Hello,

We run a group of rehabilitation clinics and want a powered lower-limb exoskeleton for patients who are relearning to walk. It should move their hips and knees through each step, while a therapist walks behind, steadies them and gives the commands. We need 100 a year.

Patients weigh up to 100 kg, stand 1.60 to 1.85 m tall and measure 360 to 410 mm across the hips. They transfer from a wheelchair and keep their own shoes on. They must rise from an ordinary chair and sit down again, with knees at 90 degrees and hips at 80. Hips and knees should reach 180 degrees a second, and either foot must bear 1000 N. A therapist should refit the machine to the next patient with simple hand tools.

It should weigh no more than 27 kg and carry its own weight to the floor. Our parallel bars allow 650 mm of width at any walking setting. It should run for an hour from 48 V batteries at a mean draw of 400 W, and the batteries should change without tools.

If power fails or someone presses stop, the knees must not fold. Fingers must stay out of moving parts. The machine will be assessed to IEC 80601-2-78. It is used indoors, and whatever touches the patient must be cleanable.

We are aiming at 25,000 euros for parts and assembly. A precision metalworking shop will build it. They have no composite lay-up, and there is 10,000 euros for all special tooling.

Regards,
Clinic equipment purchasing

**Design reasoning**

## What the patient's body asks

Thigh and shank are each about 0.245 of stature, so they run from about 392 to 453 mm. The frame must follow both lengths and the hip width, or its joints will drag on the patient's.

Rising from a chair is the hardest case for the knees. Patient and machine weigh about 131 kg. With their centre 200 mm behind the knees, each knee needs 131 × 9.81 / 2 × 0.2 = 129 N m. For the foot, the worst case is 1000 N on the toe, 165 mm ahead of the ankle.

## Torque without width

At 410 mm hips, the bars leave (650 − 410) / 2 = 120 mm a side.

| Drive | At the brief's limits | Verdict |
|---|---|---|
| Motor and strain-wave gear on the joint axis | 56 mm motor, about 50 of gear, about 20 of bearing, cover and pad: 126 mm | Too wide; four costly reducers |
| Motor along the limb, bevel gear at the joint | 145 N m on a 25 mm pitch radius is 5.8 kN on the teeth | Heavy gear, with play |
| Motor along the limb, ball screw and crank | 3.0 kN on a 48 mm lever gives 145 N m; 62.5 mm a side | Chosen |

A driven ankle would need another motor (480 g), screw and nut (181 g) and guide rod (151 g). That is 0.8 kg a foot before any frame, so the ankles are sprung.

## One drive, four joints

The cost aim favours one drive in 400 copies a year. A 48 V, 250 W motor gives 0.5 N m rated and 1.6 peak. Through a 3 mm lead at 90% efficiency, peak thrust is 2π × 1.6 × 0.9 / 0.003 = 3.0 kN. A pair of 7000 B bearings takes it: 0.26 × 3.0 = 0.8 kN of static equivalent load on one, against about 2.5. A carriage on a 12 mm guide rod keeps side load off the screw, and twin links turn the crank.

| | Hip | Knee |
|---|---|---|
| Crank | 45 mm | 54 mm |
| Range | −20 to 135° | 0 to 130° |
| Rated torque, mean | 36 N m | 43 N m |
| Lowest peak | 79 N m, drawn back | 96 N m, straight |
| Peak in the chair | about 118 N m | 145 N m |

At 180°/s the knee's best lever of 55 mm asks 30 × 2π × 55 / 3 = 3,460 rpm. The motor's rated speed is 250 W / 0.5 N m = 500 rad/s, or 4,800 rpm.

Two side plates, 33.4 mm apart at their middles, hold each pivot. A roll of 120 N m puts 3.8 kN on needle bearings 31.6 mm apart. Half the links' thrust adds 1.5, making 5.3 kN against a static rating of 10.9.

## A hip that bears roll but opens for the transfer

Below each hip drive, a fore-and-aft pin lets the leg swing out by 24°. In walking, the hip crank's tail stops the leg inward and a lever traps it there. An eccentric stub takes up 0.5 mm either way at assembly, so the lock closes with hardly any play. The thigh also turns, from 5° in to 15° out, and is clamped.

The hip drives bolt to slides in a bar across the back. An M8 screw sets each side over 56 mm, giving 344 to 456 mm between the pads.

## Legs that change length

Steel rods slide in clamped tubes: 375 to 475 mm at the thigh, 358 to 508 at the shank. A key in each rod's groove stops the slide and keeps the foot pointing ahead.

The toe load lies 165 mm ahead of the shank rod and 78 to its side: 183 N m. On an 18 mm rod with a 10 mm bore (about 515 mm³) that is about 360 MPa, and about 390 where the key's groove cuts it, so the rod is 42CrMo4 tempered to 34 HRC. At full length the sleeve still holds 46 mm of it.

## Ankle and shoe

Two 72 N/mm die springs, 30 mm either side of the ankle axis, give 2 × 72 × 30² = 130 N m/rad, or 2.3 N m a degree. Set square, one is pressed 11.6 mm at the 10° stop; at any setting its cap lands on a post at 12.7, inside the 12.8 it bears for long life. A knob and a rear screw set the resting angle, or make the ankle rigid.

The shoe stands on a thin plate over toe and heel force sensors, held by a ratchet binding.

## Power and the stop

Two 48 V, 5 Ah packs hold 480 Wh. Each slides on to a rail and latches.

Each knee motor has a spring-applied 2 N m brake. It holds 2π × 2 / 0.003 = 4.2 kN even without friction: 133 N m straight and 203 at 90°. The hips have no brakes yet. The stop button opens the enable loop: the brakes close first, and the drives lose torque afterwards.

One braided cable runs over each hip and hangs in a loop that takes up the length setting. A coiled cord in the shank's sleeve, with a straight tail down the rod's bore, reaches the foot.

## Materials for 100 machines

Moulds for this many covers would use up the tooling money, so only the keypad gets one. Carbon side plates would be lighter, but the shop can't lay them up.

| Pieces | Material | Process and what it asks |
|---|---|---|
| Drive frames, cranks, hip blocks, thigh tubes, ankle housings | 7075-T6 | Milled; inside corners take the cutter's radius |
| Side, sole and foot plates | 7075-T6 | Laser-cut; bearing and pin seats finished on the mill |
| End blocks, spine rails, grips | 6061-T6 | Milled |
| Torso plate, back lid | 5052-H32 | Laser-cut, flat |
| Carriages, links, rods | 42CrMo4 | Milled, laser-cut, or turned and ground |
| Crank pins | 100Cr6 | Turned, hardened, ground for needles |
| Pivot shafts, spring caps | Stainless 303 | Turned |
| Caps, guards, battery and controller cases | PA12 | Powder-printed; walls mostly 2 to 2.5 mm, no draft |
| Keypad | Silicone | Pressed in a two-part mould |
| Treads, mats, stop pads; body pads | Rubber; foam | Cut from sheet |
| Harness | Fabric | Cut and sewn |
| Width nuts | Phosphor bronze | Milled and tapped |
| Circuit boards | FR4 | Reflow |

Motors, brakes, screws, bearings, springs, cell blocks and buckles are bought.

## Building and opening it

1. Build each drive: carriage and screw, thrust bearings, motor, links and crank, then side plates with the end block or thigh tube between them, pivot shaft and motor cap.
2. Add hip block, thigh rod, shank and foot.
3. Build the torso, bolt on the legs and lay the cables.
4. Fit controller, back covers, packs and harness, and zero the sensors.

Motor caps come off in halves. Pivot covers are held by silicone, so they come off at service.

## Check against the brief

The hip brakes asked for below aren't in the model that follows. They, the clinics' answer on mass, and all that is still to be worked out, specified, priced, confirmed or tested below hold up its release.

| Target | Verdict |
|---|---|
| 1.60 to 1.85 m | Met: thigh 375–475, shank 358–508 mm |
| Hips 360 to 410 mm | Met: 344–456 mm |
| Width 650 mm | Thighs straight ahead: met, 581 mm at the widest setting, over pivot covers and lever knobs. Thighs clamped 15° out, on their stops: met, 629 mm over the cable loops. The thigh rods stand 251 mm from the middle, and the 10 mm cables run 158 ahead of them and 18 outside: 2 × (251 + 18 × cos 15° + 158 × sin 15° + 5) = 629. At 30° out they would take about 700 |
| 27 kg | **Missed**: about 31 kg by estimate, and at least 31.4 with brakes at the hips; strength in hips, shanks and feet took priority. Can the clinics accept this? |
| Own weight to the floor | Met, through the leg frames: 31 × 9.81 = 304 N, even on one toe, puts 0.304 × 390 = 119 MPa in the shank rod, tempered to about 1050 |
| Chair, 100 kg patient | Angles met: hips bend to 135°, knees to 130°. At the knees, 145 N m against 129 to be tested; what the hips need of their 118 N m is to be worked out |
| 180°/s | Within the motor's rated speed; to be tested under load |
| 1000 N on a foot | To be tested, with fatigue of the shank rod; the notch effect of its groove, on top of the 390 MPa, must be worked out first |
| 48 V, 400 W for an hour | Met on nominal capacity, 480 Wh; to be tested as cells age. Packs must be replaced before they fall to 400 / 480 = 83% of it |
| Batteries without tools | Met: finger latch |
| Refit with hand tools | Met: clamp and width screws take hex keys |
| Wheelchair transfer, own shoes | Legs open 24°, harness and binding open; to be tried with patients |
| Knees hold at stop or power loss | 133 N m or more; to be tested. In the chair, 203 N m is 1.57 times the 129 needed. A 1.5 N m brake would be 5 mm shorter and 40 g lighter, but hold only 152 N m there, 1.18 times the need |
| Fingers | Guarded; to be tested with a probe |
| IEC 80601-2-78 | To be assessed |
| Cleaning | To be tested: thigh, shin and back pads peel off, but bonded straps, flaps and small pads are wiped in place; no sealing grade is claimed. Cloth and foam that stand disinfectant must still be specified |
| 25,000 euros, 10,000 tooling | Not costed, and to be priced before release; the shared drive, printed covers and single mould serve it |
| 100 a year | Processes chosen for it; shop hours to be confirmed |

Weak spots, all still open:

- The hips go free without power, so the therapist must hold the trunk: **missed**. Each hip motor must get a 1.5 N m brake, which adds at least 240 g a side and a taller cap. It needs a hand release, or a patient locked upright couldn't be seated. How the therapist reaches and works that release, the shape of the cap and the way of the brake's lead are to be worked out.
- Holding a straight leg level takes about 75 N m at the hip, by estimate. That is above its rating and can only be brief. How long the motor stands it must be worked out, so that the control lowers the leg in time.
- From about 65° of hip flexion the thigh folds the belly panel's hem up. Past about 90° the harness must be open. If the fold presses a patient seated at 80°, the panel must be cut higher.
- The shock of a fall on the screw bearings is not worked out. It must be, and tested, as a broken bearing could let a knee fold.

design.py (build123d, millimetres) builds the pieces and their assembly, and ends with product, the parts list, where each made piece names the folder of its shop programs. Its other words: bodies: what moves as one, the first standing still; joins: how the copies of a body hold; joints: a tree, each at 0 in the pose drawn; stops: copies that meet at the end of a range; loops: pins that close a linkage; couples: gears, screws, belts and cables; springs: their two ends; cables: drawn only; order: each copy with the way it comes from, and how far; show: about six seconds of the product at work; bends: pressed aside as the other moves; carries: the load of its use; yearly: how many are made in a year; spec: the ratings, loads, sizes and flows of such a product; drives: what moves each axis; tools: tool points with their payload; balances: it walks, flies, swims or balances; harnesses: wires and cables with their ends, holds and runs, cut to length. Part 1 of 6:

FILE: design.py
"""Lower-limb rehabilitation exoskeleton: a torso with two batteries, and two legs whose hips and knees are driven by ball screws."""
import math
from collections import defaultdict
from contextlib import contextmanager
from functools import cache

from build123d import *


# Outlines are lists of corners (a, b) or (a, b, radius): (y, z) across X, (x, z) across Y, (x, y) across Z.
# Pieces are drawn with +x to the wearer's left and -y ahead, those of the legs for the left leg.

# ---- Skeleton, as set for this wearer
HIP_X = 205  # middle of a hip drive
THIGH = 385
SHANK = 408
ANKLE_HEIGHT = 108
ABDUCTION_Z = -62  # abduction pin, under the hip axis
ADDUCTION = 2  # the legs lean in, on their stops
KNEE_INSET = 14  # the knee drive lies inboard of the thigh rod
HIP_DRIVE_LEAN = 20
POSE = {"left": {"hip": 3, "knee": 3, "ankle": 0}, "right": {"hip": -10, "knee": 3, "ankle": 9.5}}
HIP_RANGE, KNEE_RANGE, ANKLE_RANGE = (-20, 135), (0, 130), (-10, 10)
ABDUCTION_OUT, ROTATION_RANGE = 22, (-5, 15)  # further out, the cable loops would pass the 650 between the bars
WIDTH_TRAVEL, THIGH_TRAVEL, SHANK_TRAVEL = (0, 56), (-10, 90), (-50, 100)  # 344 to 456 clear between the hips' pads

# ---- Fasteners and fits: screws in tapped metal, ball nuts and knobs' studs get medium threadlocker, the setting screws a nylon patch
PITCH = {2.5: 0.45, 3: 0.5, 4: 0.7, 5: 0.8, 6: 1, 8: 1.25}
CLEAR = {3: 3.4, 4: 4.5, 5: 5.5, 6: 6.6, 8: 9}
SUNK = {3: 6.8, 5: 11.3}  # countersinks for ISO 10642 heads
COUNTERBORE = {5: 10.5, 6: 11}  # for the clamps' screws: the head of an ISO 7380 M5 and of an ISO 4762 M6
LEAD_IN, SHEET_LEAD_IN = 0.4, 0.3
PRESS = 0.03  # a pressed shaft is this much over its hole
PIN_PRESS = 0.02  # the hole of a dowel pin is reamed this much under
SLIDE = 0.05  # a sliding shaft is this much under its hole
BOND = 0.1  # room for adhesive, on the diameter
TAPPING_PILOT = 2.3
GROMMET_D, GROMMET_LENGTH, TIE_MOUNT_HEIGHT = 5, 7, 3.5

# ---- Drive module, the same at all four joints: y runs from the hip pivot to the screw, z along the screw
FRAME_HALF = 15
FRAME_IN, FRAME_OUT, FRAME_WALL = 28, 101, 6
FRAME_FOOT, FRAME_FLOOR, FRAME_ROOF, FRAME_TOP = -19, -7, 136, 152
FRAME = [(FRAME_OUT, FRAME_FOOT, 10), (FRAME_OUT, FRAME_TOP), (FRAME_IN, FRAME_TOP), (FRAME_IN, 72, 2), (FRAME_IN + FRAME_WALL, 72, 2),
         (FRAME_IN + FRAME_WALL, FRAME_ROOF, 4.2), (FRAME_OUT - FRAME_WALL, FRAME_ROOF, 4.2), (FRAME_OUT - FRAME_WALL, FRAME_FLOOR, 4.2),
         (74, FRAME_FLOOR, 1), (74, FRAME_FOOT, 2)]
SCREW_Y, SCREW_D, SCREW_LEAD = 62, 12, 3
GUIDE_Y, GUIDE_D, GUIDE_LENGTH = 83, 12, 170
GUIDE_SET_SCREW = (GUIDE_Y, -13)
PLATE_SCREWS = [(31, 78), (31, 119), (98, 135), (98, 119), (98, 60), (98, 4)]
PLATE_DOWELS = [(43, 144), (93.5, -11.5)]
PLATE_PIN_D, PIN_COLLAR_D, PIN_COLLAR = 6, 7.5, 1.5
# Two angular contact bearings 7000 B, back to back, take the screw's thrust; the upper one stands out of the frame, into the motor mount
THRUST_BORE, THRUST_RING_D, THRUST_D, THRUST_W, THRUST_SHIM = 10, 15, 26, 8, 0.3
THRUST_PROUD, ROOF_HOLE_D, MOUNT_RECESS_D, MOUNT_SHOULDER_D = 2, 18, 29, 23
THRUST_TOP = FRAME_TOP + THRUST_PROUD
THRUST_Z = THRUST_TOP - 2 * THRUST_W
THRUST_FLOOR = THRUST_Z - THRUST_SHIM
SCREW_COLLAR_D, SCREW_COLLAR = 14, 4
# Lock nut DIN 981 KM0 and tab washer DIN 5406 MB0, with their thread and keyway on the screw
THRUST_NUT_D, THRUST_NUT_FACE, THRUST_NUT_T, THRUST_NUT_BEVEL, THRUST_NUT_PITCH = 18, 13.5, 4, 1.3, 0.75
TAB_WASHER_D, TAB_WASHER_T, TAB_WASHER_DISH, WASHER_TABS = 21, 1, 1.7, 9
TAB_SLOT_W, NUT_SLOT_FLOOR, SCREW_KEYWAY_FLOOR = 3, 7, 3.3
MOUNT_DOWELS, MOUNT_DOWEL_D, MOUNT_DOWEL_BORE, MOUNT_DOWEL_DEPTH = [(0, 33), (0, 95)], 4, 4.02, 7
MOUNT_SCREWS = [(x, y) for x in (-9, 9) for _, y in MOUNT_DOWELS]
MOUNT_FLANGE, MOUNT_HEIGHT, MOUNT_D = 6, 34, 46
MOTOR_Z = FRAME_TOP + MOUNT_HEIGHT
MOTOR_D, MOTOR_LENGTH, MOTOR_PILOT, MOTOR_SHAFT, MOTOR_OUTLET = 48, 56, 22, 6, 10
MOTOR_SCREWS = [(x, y) for x in (-12, 12) for y in (-12, 12)]
BRAKE_D, BRAKE_LENGTH = 46, 35
BRAKE_SCREWS = [(-19, 0), (19, 0)]
COUPLING_Z, COUPLING_D, COUPLING_LENGTH, COUPLING_HUB = 159.5, 20, 24, 8
CARRIAGE_HALF, CARRIAGE_TOP, CARRIAGE_FOOT = 11, 7, -21
NUT_D, NUT_NOSE, NUT_LENGTH = 22, 18, 20
TRUNNION_D, CRANK_PIN_D, NEEDLE_D, NEEDLE_W = 8, 10, 14, 15
LINK_T, LINK_X, LINK_HALF, LINK_EYE = 3.04, 11.3, 6, 8.5
PAD_HALF, PAD_T = 7.8, 3
PLATE_T = 3.42
PLATE_FACE = FRAME_HALF + PLATE_T
CRANK_HALF, WEB_HALF, HUB_HALF, HUB_D, CRANK_EYE = 11, 8, 10.6, 17.4, 10
# Two needle bearings HK1812, 31.6 apart: 120 N m across the leg and the links' thrust put 5.3 kN on one, against a static rating of 10.9
PIVOT_D, PIVOT_BEARING_D, PIVOT_BEARING_W, PIVOT_END = 15, 24, 12, 25
RACE_D, RACE_W, PIVOT_WASHER_T, PIVOT_NUT_D, PIVOT_NUT_T = 18, 12.5, 1, 22, 4
CUP_D, CUP_FLANGE, CUP_NOSE, CUP_LIP = 32, 35, 28, 0.8
NOSE_R = 22
PIVOT_COVER_D, PIVOT_COVER_FACE = 32, 29.5
SENSOR_SCREWS, SENSOR_GAP, SENSOR_FLOOR, SENSOR_PAD_T = [(-7, 24), (7, 24)], 8, 2, 3
CHIP_ROOM_D, CHIP_ROOM = 10, 1.5
# crank: its radius; start: its angle with the joint straight; link: between the pins; shift: of the module from the pivot
DRIVE = {"hip": {"crank": 45, "start": 20, "link": 100, "bow": 4, "shift": (0, 0), "range": HIP_RANGE, "out": 1, "sensor": 35, "outlet": 1, "cap screws": (1, 2)},
         "knee": {"crank": 54, "start": 40, "link": 145.5, "bow": 0, "shift": (18, 49), "range": KNEE_RANGE, "out": -1, "sensor": 58, "outlet": -1, "cap screws": (2, 3)}}

# ---- Side plates and motor caps
HIP_NOSE = [(FRAME_IN, 70, 30), (-41, -15.6, NOSE_R), (45, -29, 40)]
# Both hip plates run on over the end block and make a box with it: 100 N m of roll is 3 kN in the plane of each, 75 MPa at the neck
HIP_PLATE = [*HIP_NOSE, (FRAME_OUT, -29, 22), (FRAME_OUT, 64, 25), (169, 89, 8), (139, 172, 8), (112, 162, 6), (105, FRAME_TOP - 0.5, 3), (FRAME_IN, FRAME_TOP - 0.5)]
HIP_GUARD = [(FRAME_IN - 1, 71.7), (FRAME_IN + 5, 71.7), (27, 56.5, 10), (0, 23.5, 1), (-8.5, 24.5, 1), (21.5, 61.5, 10)]
GUARD_SCREWS, GUARD_PEG = [(19.5, 53.5), (2.5, 32.5)], (11, 43)
KNEE_NOSE = [(-52.5, -29.5, NOSE_R), (66, -13, 50), (119, 36, 20), (119, 200.5)]
# Both knee plates are pinned and screwed to the thigh tube's foot and lug, and make a box with it: 120 N m of roll is 3.6 kN in the plane of each, 175 MPa on a pin's seat
LUG_Z = 186
KNEE_PLATE = [*KNEE_NOSE, (16, 200.5, 2), (16, LUG_Z, 2), (46, LUG_Z, 4), (46, 56, 4), (16, 56, 2), (16, 44, 2), (-6, 44, 3), (-6, 27, 6)]
KNEE_INNER_PLATE = [*KNEE_NOSE, (5.2, 200.5, 3), (5.2, 40, 10)]
SECTOR_R, GUARD_GAP, GUARD_SEAM, GUARD_CHEEK, GUARD_NOSE, GUARD_TOP = 64, 1, 0.3, 2.4, 99, (110, 28)
GUARD_END, GUARD_LIP = 21, 29  # where its cheeks and its rim end, ahead of the knee's axis: a finger's width from the crank's socket
KNEE_GUARD_SCREWS = [(76, 7), (92, 21)]
CAP_WALL = 2
SKIRT_IN, SKIRT_OUT, SKIRT_TOP = FRAME_IN - 2.3, FRAME_OUT + 2.3, 166
# rows: z, half width, y from, y to, corner radius
CAP_ROWS = {"hip": [(130, 19, 52, 72, 8), (150, 25.8, 35, 89, 21), (172, 27.5, 28, 96, 22), (192, 27.5, 28, 96, 22), (212, 27.5, 28, 96, 22), (232, 27.5, 28, 96, 22), (248, 27, 29, 95, 22)],
            "knee": [(130, 19, 56, 76, 8), (150, 25.8, 35, 89, 21), (174, 27.5, 28, 96, 22), (202, 27.5, 28, 96, 22), (232, 27.5, 28, 96, 22), (262, 27, 30, 94, 22), (291, 24.5, 36, 88, 20)]}
CAP_CROWN = {"hip": 8, "knee": 14}
CAP_SKIRT = {"hip": [(SKIRT_IN, 106, 2), (48, 110, 10), (SKIRT_OUT, 130, 2), (SKIRT_OUT, SKIRT_TOP, 4), (SKIRT_IN, SKIRT_TOP, 4)],
             "knee": [(SKIRT_IN, 152.5), (36, 152.5, 3), (52, 126, 12), (88, 112, 8), (SKIRT_OUT, 112, 2), (SKIRT_OUT, SKIRT_TOP, 4), (SKIRT_IN, SKIRT_TOP, 4)]}
VENT_W, VENT_PITCH = 2.6, 9
# columns of vents: y from, y to, lowest z, count
CAP_VENTS = {"hip": [(37, 78, 176, 7), (46, 76, 158, 2), (54, 70, 149, 1)], "knee": [(62, 91, 176, 6), (33, 52, 176, 6), (46, 72, 236, 2)]}

# ---- Hip block, abduction lock and thigh rod: z from the hip axis
BLOCK_HALF_X, BLOCK_HALF_Y, BLOCK_FOOT = 14, 19, -166
FORK_HALF, ABDUCTION_PIN_D, STOP_FACE, TAIL_END = 9, 10, 3, -102
TAIL_BACK = [(-CRANK_HALF, -47), (-BLOCK_HALF_X, ABDUCTION_Z, 20), (-BLOCK_HALF_X, -86, 20), (-CRANK_HALF, -97)]  # the tail fills the fork on the wearer's side
TAIL_ROOT, TAIL_ROOT_R = (7.5, -80.3), 6  # a round relief about the edge of the block's stop face
LEVER_PIVOT, LEVER_T, LEVER_OPEN, LEVER_HEEL, EAR_HALF = (21, -59), 8, 60, 11.1, 4
LEVER = [(-13, -55), (-8.5, -55, 2.5), (-8.5, -45), (8.5, -45), (8.5, -55, 2.5), (13, -55), (13, -76, 10), (15, -94, 20), (9, -116, 20), (9, -140, 6), (-9, -140, 6), (-9, -116, 20), (-15, -94, 20), (-13, -76, 10)]
STUB_Z, STUB_D, LEVER_KNOB_Z = -88, 8, -130
STUB_SEAT_D, STUB_THROW, STUB_FLOOR, STUB_END, STUB_SCREW_X = 10, 0.5, 5, 25, 8
LEVER_BORE, EYE_D, EYE_PLAY, OUT_STOP_X, FORK_DEPTH = 4.03, 8.5, 0.05, 16.2, 16
MAGNET_D, MAGNET_T, CATCH_Z = 15, 3, -103
ROD_D, ROD_BORE, STUB_JOURNAL, ROD_TOP, ROD_SHOULDER, ROD_END = 20, 10, 18, -112, -127, -330
SWIVEL_PIN_Z, SWIVEL_CLAMP = -136, (24, -155)
CABLE_RING = (0, -84)
SLIT_W, SAW_D = 2, 100
SWIVEL_SLIT = (50, -170)  # centre of the slit's round end
KEYWAY_W, KEYWAY_DEPTH = 5.1, 2.8
TICK_BALL, TICK_DEPTH, TICK_PITCH = 12.7, 0.15, 10

# ---- Thigh tube and its box: z from the knee axis
TUBE_HALF, TUBE_ROUND, TUBE_FOOT, TUBE_TOP = 15, 12, 45, 200
CLAMP_HALF, CLAMP_FOOT, CLAMP_BACK = 16, 162, 39
TUBE_BLEND = CLAMP_FOOT - 19  # where the rounding of the tube runs out
THIGH_CLAMP, THIGH_SLIT, THIGH_KEY_Z = (22, 181), (51, 186), 168
WEB_IN, WEB_OUT, WEB_FLOOR, WEB_FRONT, WEB_FOOT = -KNEE_INSET - FRAME_HALF, FRAME_HALF - KNEE_INSET, -8, -16.5, 20
WEB = [(-5.2, 29.5, 4), (-5.2, TUBE_TOP), (-45.8, TUBE_TOP), (-45.8, 86, 5), (-33, TUBE_FOOT, 2), (WEB_FRONT, TUBE_FOOT, 4.2), (WEB_FRONT, WEB_FOOT, 3), (-12.5, WEB_FOOT, 2)]
KNEE_STOP = TUBE_FOOT - 0.3  # top of the crank's horn, which meets the web 0.6 degrees past straight
WEB_SCREWS = [(-10.5, 58), (-38, 92)]
TUBE_BLOCK = [(WEB_FRONT, WEB_FOOT, 3), (-3, WEB_FOOT, 3), (6, 27.5, 3), (6, TUBE_FOOT, 4.2), (10.5, TUBE_FOOT), (10.5, 50), (-TUBE_HALF, 50), (WEB_FRONT, 40)]
TUBE_LUG = [WEB[2], (WEB[2][0], LUG_Z, 3), (-TUBE_HALF, LUG_Z, 4.2), (-TUBE_HALF, CLAMP_FOOT), (0, TUBE_TOP)]
TUBE_PINS, TUBE_BLOCK_SCREWS, TUBE_LUG_SCREWS = [(-11, 33), (-30, 193)], [(0, 38.5), (-1, 28.5)], [(-42, 193), (-22.5, 193)]
WEB_WIRE_HOLE, WEB_WIRE_D, FOOT_LEAD_Y = (-26, 70), 10, -20
KNEE_BOARD = (3.5, -31.5, 134)
BOX_Y, BOX_Z, BOX_X = (-52, -15.2), (50, TUBE_TOP), (PLATE_FACE - KNEE_INSET + 0.1, KNEE_BOARD[0] + 23.6)
BOX_INLET = (12.5, KNEE_BOARD[1])
CABLE_EYE, CABLE_EYE_LEAN, LEG_CABLE_D = (18, -60, 186), 25, 10
CLIP_EYE = (12, 0, 6.7)  # of a P-clip, from its screw
KNEE_CLIP = (BOX_INLET[1] - CLIP_EYE[0], 41)
BAND_Z, BAND_W, BAND_T, BAND_R, BAND_TIP, THIGH_PAD_W, HOOK_T = 236, 45, 6.35, 60, 10, 54, 1.5
BAND_START, BAND_SCREWS = 12, [(-13.5, 168), (-10.5, 190), (-38, 168), (-38, 190)]
BAND_FOOT = [(BAND_START, BAND_Z), (BAND_START, 198, 10), (-5.2, 176, 8), (-5.2, 159.5, 6), (-45.5, 159.5, 6), (-45.5, 198, 5), (-25, 204, 4), (-25, BAND_Z - BAND_W / 2, 4),
             (-29.3, BAND_Z - BAND_W / 2), (-29.3, BAND_Z)]
BAND_FOOT_PAD = [(16, 208.5), (16, 196, 10), (-5.2, 174, 8), (-5.2, 155, 8), (-49, 155, 8), (-49, 200, 8), (-30, 208.5)]
THIGH_STRAP_START, THIGH_STRAP_CLAMP = -26, (10, 0)
THIGH_SEAMS = (0.45, 0.95)  # across the strap's tab, in shares of its bow

# ---- Shank: z from the knee axis
SOCKET_HALF, SOCKET_TOP, SOCKET_FOOT, SOCKET_BEVEL = 16, -25, -72, (4, 8)
SLEEVE_D, SLEEVE_BORE, SLEEVE_TOP, SLEEVE_GUIDE, SHRINK = 25, 18.5, -28, -146, 0.05
SHANK_ROD_D, SHANK_ROD_BORE, SHANK_ROD_TOP = 18, 10, -128
COLLAR_R, COLLAR_TOP, COLLAR_FOOT = 16, -220, -274
SHANK_CLAMP, SHANK_SLIT, SHANK_KEY_Z, SLEEVE_SLOT_W = (21, -258), (51, -270), -240, 3.4
SHANK_WIRE_Z, SHANK_CORD_TOP, SLEEVE_DOWEL_Z, SLEEVE_DOWEL_D = -33, -38, -50, 6
SHIN_Z, SHIN_X, SHIN_FRONT, SHIN_R, SHIN_FLAT = -114, -86, -93, 46, 30
SHIN_SETTINGS = (SHIN_X, SHIN_X - 7)  # they leave 53 or 60 for half a knee, beside the pad of the angle sensor
ARM_IN, ARM_SPLIT, ARM_OUT, ARM_LAP, ARM_FRONT_T, ARM_SCREW_SEAT = -14, -1, 12, (-56, -19), 11, 9
SHIN_ARM = [(ARM_IN, ARM_LAP[1]), (ARM_IN, SHIN_FRONT, 48), (-107, SHIN_FRONT, 2), (-107, SHIN_FRONT - ARM_FRONT_T, 5), (ARM_OUT, SHIN_FRONT - ARM_FRONT_T, 66), (ARM_OUT, ARM_LAP[1])]
SHIN_MOUNT = [(ARM_IN, ARM_LAP[0] + 0.5, 1.5), (ARM_SPLIT, ARM_LAP[0] + 0.5, 6), (ARM_SPLIT, ARM_LAP[1] + 0.1), (ARM_OUT, ARM_LAP[1] + 0.1),
              (COLLAR_R, -8, 10), (COLLAR_R, COLLAR_R, 12), (-COLLAR_R, COLLAR_R, 12), (-COLLAR_R, -8, 10), (ARM_IN, ARM_LAP[1], 10)]
SHIN_ARM_SIDE = [(20, -20), (20, 20), (-30, 20, 30), (-78, 8, 30), (-115, 8), (-115, -8), (-78, -8, 30), (-30, -20, 30)]
SHIN_ARM_SCREWS, SHELL_SCREWS = [(-43, -9), (-43, 9)], (-7, 7)
SHELL_T, SHELL_H, SHIN_PAD_H, FOAM_T = 1.9, 130, 142, 8
STRAP_W, STRAP_T, STRAP_TIP, SHIN_STRAP_Z = 50, 3, 22, 39

# ---- Ankle and foot: z from the ankle axis
ROCKER_HALF, ROCKER_TOP, ROCKER_SEAT = 11, 48, 14
NECK_HALF, NECK_Z, ROD_SCREW_Z = 13, 22, 31
ROCKER = [(-NECK_HALF, NECK_Z), (-NECK_HALF, 10, 5), (-40, 10, 4), (-40, -4, 3), (-NECK_HALF, -4, 4.2), (-NECK_HALF, -28, 7), (NECK_HALF, -28, 7), (NECK_HALF, -4, 4.2),
          (39, -4, 3), (39, 8, 4), (NECK_HALF, 8, 4.2), (NECK_HALF, NECK_Z)]
ANKLE = [(-48, -78, 4), (52, -78, 5), (47.5, 16, 7), (-8, 16, 8), (-48, -28, 8)]
ANKLE_IN, ANKLE_ROOM, ANKLE_FLOOR = -20, 11.5, -56
ANKLE_PIN_D, ANKLE_COVER_BORE, ANKLE_STOP = 10, 10.03, (0, -19)
ANKLE_PINS = [(0, 0), ANKLE_STOP]
ANKLE_COVER_SCREWS = [(-44, -72), (45, -72), (44.5, 6), (-44.7, -36)]
ANKLE_BOLTS = [(-15, -70), (15, -70), (-28, -36), (28, -36)]
ANKLE_DOWELS, ANKLE_DOWEL_D, ANKLE_DOWEL_BORE = [(-32, -50), (32, -50)], 8, 8.03
ANKLE_WIRE_HOLE, ROCKER_WIRE_HOLE = (5, 0), (6, 20)
# Two shot-peened die springs, ISO 10243 red 20 x 64 of 72 N/mm, give 2.3 N m a degree. At the stop one is pressed 11.6, of the 12.8 that it bears for long life
SPRING_Y, SPRING_D, SPRING_BORE, SPRING_SEAT, SPRING_LENGTH = 30, 20, 10, -72, 58
SPRING_WELLS = [(0, -SPRING_Y), (0, SPRING_Y)]
WELL_FLOOR, POST_D, POST_TOP = -74, 9.5, -25.7
FOOT_BOARD = (-8.5, 0, -43)
BRACKET_T, BRACKET_FOOT_T, BRACKET_R, BRACKET_HALF, BRACKET_TOP = 6, 7, 8.2, 40, -27
TREAD_T, SOLE_T, SENSOR_T, INSOLE_T = 4, 6.35, 3, 1.9
SOLE_Z = -ANKLE_HEIGHT + TREAD_T
INSOLE_Z = SOLE_Z + SOLE_T + SENSOR_T
FOOT_X, TAB_X = -78, 18
FOOT_FRONT = [(-18, -165, 90), (-42, -228, 38), (-122, -228, 42), (-138, -160, 90), (-122, -60, 150), (-124, 72, 42)]
INSOLE = [(-33, -70, 100), *FOOT_FRONT, (-33, 72, 42)]
SOLE = [(TAB_X, 42, 8), (TAB_X, -62, 10), (-27, -105, 20), *FOOT_FRONT, (-40, 72, 22), (-31, 42, 5)]
SOLE_BOLTS = [(6, -30), (6, 30), (6, 12), (6, -12)]
SOLE_WINDOWS = [[(-40, -188, 8), (-55, -216, 12), (-107, -216, 14), (-120, -188, 8)], [(-96, -40, 6), (-112, -40, 6), (-113, 45, 6), (-99, 45, 6)],
                [(-44, -22, 8), (-86, -32, 8), (-86, 6, 8), (-44, 6, 8)]]  # between tread and mat
FORCE_SENSORS, FORCE_SENSOR_D, FILM_T, PUCK_D = [(FOOT_X, -165), (FOOT_X, 28)], 30, 0.4, 20
FOOT_WIRE_Y = -50
BINDING_Y, BINDING_W, BINDING_T, BINDING_HALF, BINDING_LEAN = -92, 64, 3, 44, 24
BINDING_SCREWS = [(FOOT_X + x, BINDING_Y + y) for x in (-25, 25) for y in (-20, 20)]
BINDING_ROOT, SOLE_SPACER_D = 14, 6

# ---- Torso: z from the hip axis
BAR_Y, BAR_Z, BAR_END = (156, 186), (36, 106), 1
BAR_SCREWS = [(y, z) for y in (163, 179) for z in (46, 96)]
WIDTH_SCREW, WIDTH_NUT_X = (171, 71), (110, 124)
WIDTH_NUT_SCREWS = [(117, 61), (117, 81)]
END_BLOCK, END_BLOCK_T = [(119, 22, 3), (196, 22, 12), (198, 84, 40), (186, 122, 8), (156, 122, 3)], 2 * FRAME_HALF
BLOCK_PINS = [(132, 34), (180, 34), (171, 106)]
WIDTH_PLATE_T, WIDTH_HEAD_ROOM, WIDTH_HEAD_BORE = 1.9, 8.6, 17
PELVIS_HALF, PELVIS_Y, PELVIS_Z = 125, (142, BAR_Y[1] + 0.1), (24, 118)
PELVIS_SCREWS = [(x, z) for x in (-116, -88, 0, 88, 116) for z in (30, 112)]
PELVIS_CAP_T = 3.04
RAIL_X, RAIL_T, RAIL_WEB, SPINE_FRONT, SPINE_BACK, SPINE_TOP = 57, 10, 2, 125, 205, 540
RAIL_FACE = RAIL_X + RAIL_T / 2
RAIL = [(SPINE_FRONT, PELVIS_Z[0]), (PELVIS_Y[0], PELVIS_Z[0]), (PELVIS_Y[0], PELVIS_Z[1] + 4.5, 4.2), (PELVIS_Y[1], PELVIS_Z[1] + 4.5), (PELVIS_Y[1], 168, 10), (SPINE_BACK, 196, 5),
        (SPINE_BACK, SPINE_TOP), (SPINE_FRONT, SPINE_TOP)]
RAIL_TONGUE_Z, RAIL_CAP_Z, RAIL_LID_Z, RAIL_FRONT_Z = (45, 97), (133, 153), (212, 365, 510), (200, 350, 470)
TOP_T, TOP_SCREWS = 12, [(140, 534), (190, 534)]
DOCK_SCREWS = [(155, 290), (155, 440)]
HIP_WIRE_HOLE, BATTERY_WIRE_HOLE, WIRE_HOLE_D = (152, 172), (155, 221), 20
TORSO_PLATE_T, LID_T = 3.04, 3.04
TORSO_FACE = SPINE_FRONT - TORSO_PLATE_T
LID_FACE, LID_FOOT = SPINE_BACK + LID_T, 201
TORSO_PLATE = [(108, -45, 20), (130, 0, 20), (130, 245, 15), (75, 275, 15), (75, 470, 10), (104, 492, 8), (104, SPINE_TOP, 10)]
TORSO_WINDOWS, TORSO_WINDOW = [(0, 3), (0, 81), (0, 159)], (80, 62, 12)  # behind the pad, they leave the backbone free
BACK_PAD, BACK_PAD_T = [(85, -35, 30), (100, 40, 40), (100, 400, 60), (80, 488, 30)], 20
COVER = [(108, -45, 20), (130, 0, 20), (130, 128, 20), (66, 200)]
COVER_SIDE = [(SPINE_FRONT, -46), (212, -46), (228, -15, 20), (228, 130, 40), (209, 201), (SPINE_FRONT, 201)]
COVER_WALL, COVER_SCREWS = 2.5, [(x, z) for x in (-102, 102) for z in (30, 112)]
SINK_HALF, SINK_Z, SINK_BASE, SINK_HEIGHT, FIN_T, FIN_PITCH, FINS = 36, (228, 338), 5, 13, 2, 7, 11
SINK_SCREWS = [(3.5, 236), (-3.5, 330)]
GRIP_X, GRIP_T, GRIP_ROUND, GRIP_FEET = 44.5, 16, 5, (313, 497)
GRIP = [(0, 304), (68, 304, 24), (66, 420, 100), (46, 506, 36), (0, 506), (0, 488), (33, 488, 22), (51, 418, 90), (52, 322, 12), (0, 322)]
CRADLE_SCREWS = [(0, 448), (0, 486)]
CONTROLLER_AT, CONTROLLER_LEAN = (0, 278, 498), 15
CORD_INLET = (-14, 356)
POWER_BOARD, HIP_BOARD, MAIN_BOARD, STANDOFF = (0, 72), (24, 290), (0, 432), 6
POWER_SWITCH, LOOP_FOOT, LOOP_HEIGHT, LOOP_R = (-24, 181), (28, 148), 32, 20
LOOP_D, LOOP_SPREAD = 5, 0.8  # the strap loop's rod, and how far off its span may be bent
SOUND_HOLES = [(x, 386) for x in (8, 16, 24)]  # for the beeper
RESISTOR_AT, RESISTOR_LENGTH, RESISTOR_SCREWS = (100, 66), 49, [(-10.7, -19.9), (10.7, 19.9)]  # on the pelvis cap
LEG_CLIP = (96, 149)  # under the pelvis bar
HIP_CLIP = (52, 56)  # on the inner hip plate
BATTERY_Z, BATTERY_WALL = (245, 515), 2.2
BATTERY = [(64, 126, 3), (154, 126, 5), (154, 170, 9), (64, 184, 4)]
BATTERY_ROOM = [(73, 128.2, 2), (146.5, 128.2, 2), (146.5, 168.9, 2), (73, 180.2, 2)]
BATTERY_SCREWS, BATTERY_PLUG = [(68.5, 132), (68.5, 177), (150, 148)], (108, 150)
BATTERY_BASE_T, LATCH_X, CELLS_AT, CELLS_Z = 3, 152.7, (109.5, 148.4), 25.5
# XT60 panel connectors with flanges, mated 6.5 deep; the levels of their flanges' undersides are from the battery's foot
PLUG_BODY, PLUG_NOSE, PLUG_FLANGE, PLUG_FLANGE_T, PLUG_BACK, PLUG_MATED = (15.6, 8.3), (13.4, 6.1), (34, 16), 2, 4, 6.5
DOCK_PLUG_Z, PACK_PLUG_Z, PLUG_FLOAT, KEEPER_Z, KEEPER_T, KEEPER = -6.8, 7.5, 0.7, -4.6, 2, (52, 22)
PLUG_SCREWS, KEEPER_SCREWS = [(-12.5, 0), (12.5, 0)], [(-22, 0), (22, 0)]
TEE_TOP, TEE_TAPER = 448, 14

# ---- Harness
PANEL_T, PANEL_HALF, PANEL_BACK, PANEL_FRONT, PANEL_R = 5, 164, 40, -155, 125
# distance from the middle of the belly, lower edge, upper edge
PANEL_EDGES = [(0, 32, 294), (39, 38, 294), (137, 64, 300), (239, 74, 320), (294, 80, 316), (310, 96, 300)]
BELT_Z, BELT_W, BELT_T, BELT_START, BELT_R, BELT_WRAP, BELT_CLAMP = (122, 215), 38, 2, 103, 45, 42, (12, 0)
SHOULDER_W, SHOULDER_T, SHOULDER_START, SHOULDER_HOLE = 58, 5, (70, 500), 3.6
SHOULDER_CLAMP, STRAP_CLAMP_T, STRAP_SCREWS = (20, -9), 3.04, [(0, -12), (0, 0), (0, 12)]
# A strap's run: ("flat", length), ("bend", angle, inner radius) out of its plane, ("turn", angle, radius) in its plane
SHOULDER_RUN = [("flat", 36), ("bend", 77, 22), ("turn", -24, 92), ("flat", 38), ("bend", 30, 86), ("turn", 24, 88), ("bend", 75, 66), ("turn", -55, 92), ("bend", 61, 76), ("turn", 16, 60), ("flat", 30)]
# Side straps and lifters start with their loose tails, and go round the bar of a buckle
BUCKLE_LOOP, BUCKLE_LIP = [("flat", 40), ("bend", -180, 2)], 16
WEBBING_RUN = [*BUCKLE_LOOP, ("flat", 16), ("turn", 98, 12), ("flat", 2), ("bend", -53, 6), ("flat", 24)]
LIFTER_RUN = [*BUCKLE_LOOP, ("flat", 24), ("turn", 24, 92), ("bend", 60, 27)]
CHEST_STEP, CHEST_BUCKLE_X, BUCKLE_SLOT, WEBBING_W, WEBBING_T = 7, -45, 15, 22, 2
TAIL_RUN, TAIL_W = [("flat", 131), ("bend", 180, 2), ("flat", 10)], 20
BLUE_CORD_D, BLUE_CORD_Y, BLUE_CORD_RISE = 7, 4, 2.5

# ---- Controller: x to the right and y up as one reads it, z toward the reader
CONTROLLER = [(-94, -44, 12), (64, -44, 12), (80, -2, 20), (94, 8, 8), (94, 57, 8), (42, 57, 16), (31, 44, 6), (-94, 44, 12)]
CONTROLLER_ROOM = [(-92, -42, 10), (62.6, -42, 10), (78.3, -0.8, 22), (92, 9, 6), (92, 55, 6), (43, 55, 14), (32, 42, 8), (-92, 42, 10)]
CONTROLLER_FRONT, CONTROLLER_BACK = 13, -11
CONTROLLER_SCREWS = [(-85, -37), (52, -35), (87.5, 14)]
SCREEN, DISPLAY = (-80, 30, -28, 37), (-84, 34, -32, 40)
KEYS, KEY_PITCH, BACK_KEY, STOP_KEY = (63, 29), 14.5, (49, 15), (85, 48)
KEY_ROOM = (8, 2.3)  # for the switch under a key
KEY_MAT_T, KEY_WEB = 1.5, 0.6
CORD_OUTLET, DISPLAY_SOCKET = (24, -4), (-50, 4)

# ---- Boards: outline and screw holes
BOARD_T = 1.6
SENSOR_HEIGHT = SENSOR_GAP + BOARD_T + SENSOR_FLOOR
BOARDS = {"servo": ([(-14, -50), (14, -50), (14, 50), (-14, 50)], [(0, -22), (0, 25)]),
          "power": ([(-80, -36), (80, -36), (80, 36), (-80, 36)], [(-72, -24), (72, -24), (-72, 24), (72, 24), (0, -24), (0, 24)]),
          "main": ([(-34, -36), (34, -36), (34, 36), (-34, 36)], [(x, y) for x in (-29, 29) for y in (-31, 31)]),
          "angle": ([(-11.5, -8), (11.5, -8), (11.5, 37), (-11.5, 37)], SENSOR_SCREWS),
          "foot": ([(-18, -11), (18, -11), (18, 12), (-18, 12)], [(-13.5, 7.5), (13.5, 7.5)]),
          "keypad": ([(-20, -26), (62, -26), (74, 4), (83, 12), (83, 38), (76, 41), (76, 52), (46, 52), (36, 38), (-20, 38)], [(-14, -20), (60, 2), (47, 42), (-14, 32)])}
DRIVE_SOCKETS = {"servo": [(0, -50)], "power": [(x, y) for x in (-24, 24) for y in (36, -36)]}
SIDE_RAILS = {"L": {"+48V": "+48V_L"}, "R": {"+48V": "+48V_R", "+12V": "+12V_R"}}
SERVO_SOCKETS = {"encoder": (0, 34), "brake": (-8, 25), "angle": (-8, -22.5), "foot": (8, -22.5)}
# nets of each kind of plug, from pin 1 on
PINS = {"drive": ["+48V", "GND", "+12V", "CANH", "+48V", "GND", "ENABLE", "CANL"], "motor": ["U", "V", "W"], "encoder": ["+5V", "GND", "ENC_A", "ENC_B", "HALL_U", "HALL_V", "HALL_W", "TEMP"],
        "brake": ["+48V_BRAKE", "BRAKE"], "angle": ["+3V3", "GND", "ANGLE"], "foot": ["+3V3", "GND", "TOE", "HEEL"], "sole": ["+3V3", "HEEL_PAD", "+3V3", "TOE_PAD"],
        "computer": ["+5V", "GND", "CANH", "CANL", "+12V", "ENABLE", "SENSE_L", "SENSE_R"], "switch": ["SWITCH", "+48V_LOGIC"], "cord": ["+5V", "GND", "TO_KEYS", "FROM_KEYS", "+12V", "STOP"],
        "display": ["+5V", "GND", "TO_SCREEN", "FROM_SCREEN"], "stop": ["+12V", "STOP", "STOP_SEEN", "GND"], "resistor": ["DUMP", "CHOP"]}


# ======== Features ========

WAY = {"X": Vector(1, 0, 0), "Y": Vector(0, 1, 0), "Z": Vector(0, 0, 1)}
X, Y, Z = WAY.values()


def point(axis, spot, level):
    a, b = spot[:2]
    return Vector({"X": (level, a, b), "Y": (a, level, b), "Z": (a, b, level)}[axis])


def polar(radius, angle):
    return radius * math.cos(math.radians(angle)), radius * math.sin(math.radians(angle))


def rect(a0, a1, b0, b1, r=0):
    return [(a0, b0, r), (a1, b0, r), (a1, b1, r), (a0, b1, r)]


def about(centre, a, b, r=0):
    return rect(centre[0] - a / 2, centre[0] + a / 2, centre[1] - b / 2, centre[1] + b / 2, r)


def both_sides(half):
    return [*half, *[(-a, *rest) for a, *rest in reversed(half)]]


def shifted(spots, by):
    return [(a + by[0], b + by[1], *rest) for a, b, *rest in spots]


def sketch(axis, corners, level=0):
    """The face inside an outline with rounded corners."""
    spots, arcs = [point(axis, c, level) for c in corners], []
    for k, (here, corner) in enumerate(zip(spots, corners)):
        back, on = (spots[k - 1] - here).normalized(), (spots[(k + 1) % len(spots)] - here).normalized()
        r, half = corner[2] if len(corner) > 2 else 0, math.radians(back.get_angle(on)) / 2
        arcs.append((here + back * (r / math.tan(half)), here + (back + on).normalized() * (r / math.sin(half) - r), here + on * (r / math.tan(half))) if r else (here,))
    edges = []
    for last, arc in zip([arcs[-1], *arcs], arcs):
        if (arc[0] - last[-1]).length > 1e-6:
            edges.append(Edge.make_line(last[-1], arc[0]))
        if len(arc) == 3:
            edges.append(Edge.make_three_point_arc(*arc))
    return Face(Wire(edges))


def pad(axis, corners, start, end, mode=Mode.ADD):
    extrude(sketch(axis, corners, min(start, end)), abs(end - start), dir=WAY[axis], mode=mode)


def pocket(axis, corners, start, end):
    pad(axis, corners, start, end, Mode.SUBTRACT)


def trim(axis, corners, reach=600):
    pad(axis, corners, -reach, reach, Mode.INTERSECT)


def boss(axis, spots, d, start, end, mode=Mode.ADD):
    discs = [Face(Wire.make_circle(d / 2, Plane(point(axis, s, min(start, end)), z_dir=WAY[axis]))) for s in spots]
    extrude(discs, abs(end - start), dir=WAY[axis], mode=mode)


def drill(axis, spots, d, start, end):
    boss(axis, spots, d, start, end, Mode.SUBTRACT)


def countersink(axis, spots, d, face, depth):
    """A 90 degree cone, d across at the face; depth has the sign of the way in."""
    add([Solid.make_cone(d / 2, d / 2 - abs(depth), abs(depth), Plane(point(axis, s, face), z_dir=WAY[axis] * depth)) for s in spots], mode=Mode.SUBTRACT)


def seat(axis, spots, d, face, end):
    """A fitted bore with a lead-in at its mouth."""
    drill(axis, spots, d, face, end)
    countersink(axis, spots, d + 2 * LEAD_IN, face, math.copysign(2 * LEAD_IN, end - face))


def sheet_seat(spots, d, thick):
    """A fitted bore through a flat piece across X, with a lead-in from either side."""
    drill("X", spots, d, -thick, thick)
    for side in (-1, 1):
        countersink("X", spots, d + 2 * SHEET_LEAD_IN, side * thick / 2, -side * 2 * SHEET_LEAD_IN)


def pin_seats(spots, face, end):
    """Each plate pin is pressed in until its collar seats."""
    drill("X", spots, PIN_COLLAR_D + 0.3, face, face - PIN_COLLAR)
    drill("X", spots, PLATE_PIN_D - PIN_PRESS, face, end)


def tap(axis, spots, d, face, depth):
    """A blind thread, and its core hole three pitches deeper; depth has the sign of the way in."""
    drill(axis, spots, d, face, face + depth)
    drill(axis, spots, round(d - PITCH[d], 1), face, face + depth + math.copysign(3 * PITCH[d], depth))


def turn(steps, bore=0, edge=0.0):
    """A round body about Z from steps (diameter, z from, z to), with chamfered ends."""
    line = [(d / 2, z) for d, *ends in steps for z in ends]
    if edge:
        (r0, z0), (r1, z1) = line[0], line[-1]
        line = [(r0 - edge, z0), (r0, z0 + edge), *line[1:-1], (r1, z1 - edge), (r1 - edge, z1)]
    revolve(sketch("Y", [(bore / 2, line[0][1]), *line, (bore / 2, line[-1][1])]), Axis.Z)


def ticks(spots):
    """The dots of a length scale: shallow dishes on a rod's outer side, where walking doesn't stretch it."""
    with Locations([Vector(spot) + X * (TICK_BALL / 2 - TICK_DEPTH) for spot in spots]):
        Sphere(TICK_BALL / 2, mode=Mode.SUBTRACT)


def slit(centre):
    """The sawn slit of a clamp, open to the back."""
    pocket("X", about((centre[0] + SAW_D / 2, centre[1]), 2 * SAW_D, SAW_D, SAW_D / 2), -SLIT_W / 2, SLIT_W / 2)


def strap_step(step, thick, share=1.0):
    """The move along one step of a strap: x runs along it, y across, z from its underside."""
    if step[0] == "flat":
        return Pos(step[1] * share, 0, 0)
    kind, angle, r = step
    centre = Vector(0, 0, r + thick if angle > 0 else -r) if kind == "bend" else Vector(0, math.copysign(r, angle), 0)
    return Pos(centre) * (Rot(0, -angle * share, 0) if kind == "bend" else Rot(0, 0, angle * share)) * Pos(-centre)


def strap_frames(run, thick, start=Location()):
    frames = [start]
    for step in run:
        frames.append(frames[-1] * strap_step(step, thick))
    return frames


def strap(run, wide, thick, start=Location(), tip=0):
    """A strip of even section along its run; tip rounds the corners of its end."""
    section = sketch("X", rect(-wide / 2, wide / 2, 0, thick))
    for k, (step, frame) in enumerate(zip(run, strap_frames(run, thick, start))):
        if step[0] == "flat":
            r = tip * (k == len(run) - 1)
            extrude(frame * sketch("Z", [(0, -wide / 2), (step[1], -wide / 2, r), (step[1], wide / 2, r), (0, wide / 2)]), thick, dir=Plane(frame).z_dir)
        else:
            kind, angle, r = step
            hinge = Axis((0, 0, r + thick if angle > 0 else -r), -Y * angle) if kind == "bend" else Axis((0, math.copysign(r, angle), 0), Z * angle)
            revolve(frame * section, hinge.located(frame), abs(angle))


def other_hand(piece, across=Plane.YZ):
    with BuildPart() as part:
        add(piece)
        mirror(about=across, mode=Mode.REPLACE)
    return part.part


# ======== Drive module ========

def make_drive_frame():
    with BuildPart() as part:
        pad("X", FRAME, -FRAME_HALF, FRAME_HALF)
        seat("Z", [(0, SCREW_Y)], THRUST_D, FRAME_TOP, THRUST_FLOOR)
        drill("Z", [(0, SCREW_Y)], ROOF_HOLE_D, THRUST_FLOOR, FRAME_ROOF)
        seat("Z", [(0, GUIDE_Y)], GUIDE_D, FRAME_FOOT, FRAME_TOP)
        tap("Z", MOUNT_SCREWS, 4, FRAME_TOP, -9.5)
        drill("Z", MOUNT_DOWELS, MOUNT_DOWEL_D - PIN_PRESS, FRAME_TOP, FRAME_TOP - MOUNT_DOWEL_DEPTH - 1)
        for side in (-1, 1):
            tap("X", PLATE_SCREWS, 3, side * FRAME_HALF, -side * 8)
        pin_seats(PLATE_DOWELS, FRAME_HALF, -FRAME_HALF)
        drill("X", [GUIDE_SET_SCREW], 4, -FRAME_HALF, FRAME_HALF)
    return part.part

def make_motor_mount():
    """Two dowels centre it on the screw. The recess in its foot clamps the outer rings of the thrust pair; the cross hole reaches the coupling's screw"""
    centre, motor_screws = [(0, SCREW_Y)], shifted(MOTOR_SCREWS, (0, SCREW_Y))
    with BuildPart() as part:
        pad("Z", rect(-FRAME_HALF, FRAME_HALF, FRAME_IN, FRAME_OUT, 3), 0, MOUNT_FLANGE)
        boss("Z", centre, MOUNT_D, 0, MOUNT_FLANGE)
        fillet([e for e in part.edges().filter_by(Axis.Z) if abs(abs(e.center().X) - FRAME_HALF) < 0.01 and abs(e.center().Y - SCREW_Y) < MOUNT_D / 2], 6)
        boss("Z", centre, MOUNT_D, MOUNT_FLANGE, MOUNT_HEIGHT)
        seat("Z", centre, MOTOR_PILOT, MOUNT_HEIGHT, 0)
        drill("Z", centre, MOUNT_SHOULDER_D, 0, MOUNT_FLANGE)
        drill("Z", centre, MOUNT_RECESS_D, 0, THRUST_PROUD)
        drill("Z", MOUNT_SCREWS + motor_screws, CLEAR[4], 0, MOUNT_HEIGHT)
        drill("Z", MOUNT_DOWELS, MOUNT_DOWEL_BORE, 0, MOUNT_FLANGE)
        drill("Z", motor_screws, 8, 0, MOUNT_HEIGHT - 8)
        drill("X", [(SCREW_Y, COUPLING_Z - FRAME_TOP + 5)], 10, -MOUNT_D, MOUNT_D)
    return part.part


def make_carriage():
    """The ball nut screws into it; its trunnions lie on the screw's axis, so the thrust doesn't cock it"""
    reach = GUIDE_Y - SCREW_Y
    with BuildPart() as part:
        pad("Z", rect(-CARRIAGE_HALF, CARRIAGE_HALF, -13, reach + 9.5, 4), -CARRIAGE_TOP, CARRIAGE_TOP)
        pad("Z", rect(-CARRIAGE_HALF, CARRIAGE_HALF, reach - 9.5, reach + 9.5, 4), CARRIAGE_FOOT, -CARRIAGE_TOP)
        boss("X", [(0, 0)], TRUNNION_D - SLIDE, -LINK_X - LINK_T, LINK_X + LINK_T)
        drill("Z", [(0, 0)], NUT_NOSE, -CARRIAGE_TOP, CARRIAGE_TOP)
        seat("Z", [(0, reach)], GUIDE_D + 2, CARRIAGE_FOOT, CARRIAGE_TOP)
    return part.part


def link(joint):
    length, bow = DRIVE[joint]["link"], DRIVE[joint]["bow"]
    flank = lambda s: [(s * LINK_EYE, -LINK_EYE, LINK_EYE), (s * LINK_EYE, 6, 10), (s * LINK_HALF + bow, 22, 20), (s * LINK_HALF + bow, length - 22, 20), (s * LINK_EYE, length - 6, 10),
                       (s * LINK_EYE, length + LINK_EYE, LINK_EYE)]
    with BuildPart() as part:
        pad("X", flank(1) + flank(-1)[::-1], -LINK_T / 2, LINK_T / 2)
        sheet_seat([(0, 0)], TRUNNION_D, LINK_T)
        sheet_seat([(0, length)], TRUNNION_D + 2, LINK_T)
    return part.part


def make_hip_link():
    return link("hip")


def make_knee_link():
    return link("knee")


CRANK_PIN = [(TRUNNION_D + PRESS, -LINK_X - 3, -LINK_X), (CRANK_PIN_D - 0.03, -LINK_X, LINK_X), (TRUNNION_D + PRESS, LINK_X, LINK_X + 3)]


def make_crank_pin():
    with BuildPart() as part:
        turn(CRANK_PIN, edge=0.3)
    return part.part


PLATE_PIN = [(PLATE_PIN_D - SLIDE, 0.1 - PLATE_FACE, -FRAME_HALF), (PLATE_PIN_D + 0.01, -FRAME_HALF, FRAME_HALF - PIN_COLLAR), (PIN_COLLAR_D, FRAME_HALF - PIN_COLLAR, FRAME_HALF - 0.1),
             (PLATE_PIN_D - SLIDE, FRAME_HALF - 0.1, PLATE_FACE - 0.1)]


def make_plate_pin():
    with BuildPart() as part:
        turn(PLATE_PIN, edge=SHEET_LEAD_IN)
    return part.part


def stop_pad(inner, holes):
    with BuildPart() as part:
        pad("Z", rect(-CARRIAGE_HALF, CARRIAGE_HALF, inner, GUIDE_Y + PAD_HALF, 2), 0, PAD_T)
        for y, d in holes:
            drill("Z", [(0, y)], d, 0, PAD_T)
    return part.part


def make_flexion_pad():
    return stop_pad(GUIDE_Y - PAD_HALF, [(GUIDE_Y, GUIDE_D + 0.5)])


def make_extension_pad():
    """Takes the full thrust on the screw's axis, and keeps the knee from bending backward"""
    return stop_pad(SCREW_Y - 13, [(GUIDE_Y, GUIDE_D + 0.5), (SCREW_Y, SCREW_D + 4)])


BEARING_FACE = HUB_HALF + RACE_W
CUP_IN = WEB_HALF + PIVOT_WASHER_T
CUP_OUT = CUP_IN + CUP_LIP + PIVOT_BEARING_W
CUP = [(CUP_FLANGE, CUP_IN, FRAME_HALF), (CUP_D + 2 * PRESS, FRAME_HALF, PLATE_FACE), (CUP_NOSE, PLATE_FACE, CUP_OUT)]
CUP_BORE = [(PIVOT_BEARING_D - PIN_PRESS, CUP_OUT, CUP_IN + CUP_LIP), (PIVOT_BEARING_D - 4, CUP_IN + CUP_LIP, CUP_IN)]
PIVOT_SHAFT = [(PIVOT_NUT_D, -PIVOT_END, -BEARING_FACE), (PIVOT_D + 0.01, -BEARING_FACE, CUP_OUT), (10.6, CUP_OUT, CUP_OUT + 1.5), (12, CUP_OUT + 1.5, BEARING_FACE + PIVOT_NUT_T + 0.5)]


def make_bearing_cup():
    with BuildPart() as part:
        turn(CUP, edge=0.3)
        seat("Z", [(0, 0)], *CUP_BORE[0])
        drill("Z", [(0, 0)], *CUP_BORE[1])
    return part.part


def make_pivot_shaft():
    """Its nut clamps both inner rings and the crank. It is non-magnetic, as the angle sensor's magnet sits in its head, under a recess for the chip."""
    with BuildPart() as part:
        turn(PIVOT_SHAFT, edge=0.5)
        chamfer(part.edges().filter_by(GeomType.CIRCLE).filter_by_position(Axis.Z, CUP_OUT - 0.1, CUP_OUT + 0.1).sort_by(SortBy.RADIUS)[-1], 0.5)
        drill("Z", [(0, 0)], CHIP_ROOM_D, -PIVOT_END, CHIP_ROOM - PIVOT_END)
        drill("Z", [(0, 0)], 6 + BOND, -PIVOT_END, CHIP_ROOM + 3 - PIVOT_END)
        drill("Z", [(0, 0)], 6 + BOND, *PIVOT_SHAFT[-1][1:])
    return part.part


def make_pivot_cover():
    """Sits on the nose of the outer bearing cup, over the turning nut."""
    with BuildPart() as part:
        turn([(PIVOT_COVER_D, PLATE_FACE, PIVOT_COVER_FACE)], 10)
        fillet(part.faces().sort_by(Axis.Z)[-1].outer_wire().edges(), 3)
        drill("Z", [(0, 0)], CUP_NOSE + 2 * BOND, PLATE_FACE, CUP_OUT)
        drill("Z", [(0, 0)], CUP_NOSE + 1, CUP_OUT - 0.3, BEARING_FACE + 1)
        drill("Z", [(0, 0)], PIVOT_NUT_D + 3, CUP_OUT, PIVOT_COVER_FACE - 1.5)
    return part.part


def sensor_place(joint):
    """On the inner plate: the middle over the pivot, y along the sensor's board, z toward the plate."""
    out, along = DRIVE[joint]["out"], Vector(0, *polar(1, DRIVE[joint]["sensor"]))
    return Plane(-X * out * PLATE_FACE, x_dir=along.cross(X * out), z_dir=X * out).location


def side_plate(joint, outline, holes, pins=()):
    shift = DRIVE[joint]["shift"]
    with BuildPart() as part:
        pad("X", outline, -PLATE_T / 2, PLATE_T / 2)
        sheet_seat([(0, 0)], CUP_D, PLATE_T)
        sheet_seat([*shifted(PLATE_DOWELS, shift), *pins], PLATE_PIN_D, PLATE_T)
        for spots, d in [(shifted(PLATE_SCREWS, shift), CLEAR[3]), *holes]:
            drill("X", spots, d, -PLATE_T, PLATE_T)
    return part.part


def sensor_holes(joint):
    return [tuple((sensor_place(joint) * Pos(*s)).position)[1:] for s in SENSOR_SCREWS], 3


def hip_plate(width_hole, *holes):
    leaned = lambda spots: [tuple(Vector(0, *s).rotate(Axis.X, HIP_DRIVE_LEAN))[1:] for s in spots]
    return side_plate("hip", HIP_PLATE, [(leaned(BAR_SCREWS), CLEAR[6]), (leaned([WIDTH_SCREW]), width_hole), ([*GUARD_SCREWS, GUARD_PEG], CLEAR[3]), *holes], leaned(BLOCK_PINS))


def make_hip_outer_plate():
    return hip_plate(WIDTH_HEAD_BORE)


def make_hip_inner_plate():
    return hip_plate(CLEAR[8], sensor_holes("hip"), ([HIP_CLIP], 3))


def make_hip_guard():
    """Screwed in between the side plates, it keeps the wearer's fingers from crank and links"""
    with BuildPart() as part:
        pad("X", HIP_GUARD, -FRAME_HALF, FRAME_HALF)
        boss("X", [GUARD_PEG], 3, -FRAME_HALF - 3, FRAME_HALF + 3)
        drill("X", GUARD_SCREWS, TAPPING_PILOT, -FRAME_HALF, FRAME_HALF)
    return part.part


def on_knee_plate(spots):
    """Places on the thigh, as they lie on the knee drive, whose y points ahead."""
    return [(-y, z) for y, z in spots]


def knee_plate(outline, thigh_holes, *holes):
    return side_plate("knee", outline, [(KNEE_GUARD_SCREWS, CLEAR[3]), *[(on_knee_plate(spots), d) for spots, d in thigh_holes], *holes], on_knee_plate(TUBE_PINS))


def make_knee_outer_plate():
    return knee_plate(KNEE_PLATE, [([KNEE_CLIP], 3), (TUBE_BLOCK_SCREWS, CLEAR[5]), (TUBE_LUG_SCREWS, CLEAR[3])])


def make_knee_inner_plate():
    return knee_plate(KNEE_INNER_PLATE, [(WEB_SCREWS + BAND_SCREWS, CLEAR[5]), ([WEB_WIRE_HOLE], WEB_WIRE_D)], sensor_holes("knee"))


def guard_outline(radius, top):
    """From under the drive frame, on a tangent, and round the crank's sector to the foot of its circle."""
    touch = math.degrees(math.atan2(top[1], top[0]) - math.acos(radius / math.hypot(*top)))
    return [top, (*polar(radius / math.cos(math.radians(touch + 90) / 2), (touch - 90) / 2), radius), (-1, -radius), (-1, top[1])]


def make_knee_guard():
    """Closes the slot under the side plates. Its cheeks carry the plates on over the way of crank pin and links, and its rim runs 1 off the crank's sector; all end in a bevel."""
    half, inner, (y, z) = FRAME_HALF + GUARD_CHEEK, SECTOR_R + GUARD_GAP, GUARD_TOP
    lip, (low, high) = -math.sqrt(inner ** 2 - GUARD_LIP ** 2), KNEE_GUARD_SCREWS
    with BuildPart() as part:
        pad("X", guard_outline(inner + CAP_WALL, GUARD_TOP), -half, half)
        pocket("X", guard_outline(inner, (y - CAP_WALL, z + 1)), -FRAME_HALF, FRAME_HALF)
        pocket("X", rect(0, GUARD_LIP, -2 * inner, 0), -FRAME_HALF, FRAME_HALF)
        trim("X", [(GUARD_END, z), (GUARD_END, lip - 1, 10), (y, lip - 1), (y, z)])
        trim("Z", both_sides([(FRAME_HALF + 1, GUARD_END), (half, GUARD_END + 3), (half, y)]))
        pad("X", [(low[0] - 6, low[1], 4), (low[0] + 5, low[1] - 13), (high[0] + 10, high[1] - 1.5), (high[0], high[1] + 6, 4)], -FRAME_HALF, FRAME_HALF)
        for side in (-1, 1):
            pocket("X", shifted(KNEE_PLATE, (GUARD_SEAM / 2, -GUARD_SEAM)), side * FRAME_HALF, side * half)
            pocket("X", rect(GUARD_NOSE, y + 1, 0, z), side * FRAME_HALF, side * half)
        drill("X", KNEE_GUARD_SCREWS, TAPPING_PILOT, -FRAME_HALF, FRAME_HALF)
    return part.part


def cap_bulge(joint, wall):
    with BuildPart() as part:
        loft([sketch("Z", rect(wall - half, half - wall, y0 + wall, y1 - wall, r - wall), z - wall * (z == CAP_ROWS[joint][-1][0])) for z, half, y0, y1, r in CAP_ROWS[joint]])
        fillet(part.faces().sort_by(Axis.Z)[-1].edges(), CAP_CROWN[joint] - wall)
    return part.part


@cache
def cap_half(joint):
    """One half of the vented cap over a motor; its skirt laps the side plate."""
    with BuildPart() as part:
        add(cap_bulge(joint, 0))
        pad("X", CAP_SKIRT[joint], -PLATE_FACE - CAP_WALL, PLATE_FACE + CAP_WALL)
        add(cap_bulge(joint, CAP_WALL), mode=Mode.SUBTRACT)
        pocket("X", rect(SKIRT_IN + CAP_WALL, SKIRT_OUT - CAP_WALL, 90, SKIRT_TOP - CAP_WALL, 1), -PLATE_FACE, PLATE_FACE)
        if joint == "hip":
            pocket("X", rect(FRAME_OUT - 5, SKIRT_OUT + 5, 90, FRAME_TOP), -PLATE_FACE, PLATE_FACE)  # way of the plates to the end block
        split(bisect_by=Plane.YZ.offset(0.1))
        vents = [sketch("X", rect(y0, y1, z + k * VENT_PITCH, z + k * VENT_PITCH + VENT_W), 12) for y0, y1, z, count in CAP_VENTS[joint] for k in range(count)]
        extrude(vents, 20, dir=X, mode=Mode.SUBTRACT)
        drill("X", [PLATE_SCREWS[k] for k in DRIVE[joint]["cap screws"]], CLEAR[3], FRAME_HALF, 30)
        drill("Y", [(0, MOTOR_Z + MOTOR_OUTLET)], 15, SCREW_Y, SCREW_Y + 40 * DRIVE[joint]["outlet"])
    return part.part


def make_hip_cap_left_half():
    return cap_half("hip")


def make_hip_cap_right_half():
    return other_hand(cap_half("hip"))


def make_knee_cap_left_half():
    return other_hand(cap_half("knee"))


def make_knee_cap_right_half():
    return cap_half("knee")


def sensor_outline(inset):
    return both_sides([(16.5 - inset, inset - 16.5, 15.5 - inset), (16.5 - inset, 10, 30 - inset), (14.5 - inset, 48 - inset, 5 - inset)])


def make_sensor_cap():
    floor = -SENSOR_GAP - BOARD_T
    with BuildPart() as part:
        pad("Z", sensor_outline(0), -SENSOR_HEIGHT, 0)
        fillet(part.faces().sort_by(Axis.Z)[0].edges(), 1.5)
        pocket("Z", sensor_outline(1.8), floor - 0.4, 0)
        boss("Z", SENSOR_SCREWS, 8, floor - 1, floor)
        drill("Z", SENSOR_SCREWS, CLEAR[3], -SENSOR_HEIGHT, 0)
        countersink("Z", SENSOR_SCREWS, SUNK[3], -SENSOR_HEIGHT, SENSOR_FLOOR)
        pocket("Y", rect(-3.5, 3.5, -SENSOR_GAP - 0.5, 0), 44, 50)
    return part.part


def make_sensor_pad():
    """Covers the cap and its flush screws, on the wearer's side of hip and knee"""
    with BuildPart() as part:
        pad("Z", sensor_outline(-1), -SENSOR_PAD_T, 0)
    return part.part


# ======== Hip and thigh ========

LEANED_IN = Pos(0, 0, ABDUCTION_Z) * Rot(0, ADDUCTION, 0) * Pos(0, 0, -ABDUCTION_Z)
CATCH_X = (BLOCK_HALF_X + LEVER_PIVOT[0] - LEVER_T / 2) / 2  # where the two magnets of the lever's catch meet


def crank_hub(pin):
    """Room for the bearing cups, the shoulders that meet the hardened inner rings below their raceway, and both bores."""
    for side in (-1, 1):
        drill("X", [(0, 0)], CUP_FLANGE + 2, side * WEB_HALF, side * CRANK_HALF)
    boss("X", [(0, 0)], HUB_D, -HUB_HALF, HUB_HALF)
    seat("X", [(0, 0)], PIVOT_D - 0.02, HUB_HALF, -HUB_HALF)
    countersink("X", [(0, 0)], PIVOT_D + 2 * LEAD_IN, -HUB_HALF, 2 * LEAD_IN)
    seat("X", [pin], NEEDLE_D - PRESS, CRANK_HALF, -NEEDLE_W / 2)  # R6, as a drawn cup wants in light metal
    drill("X", [pin], CRANK_PIN_D + 1, -CRANK_HALF, 0)
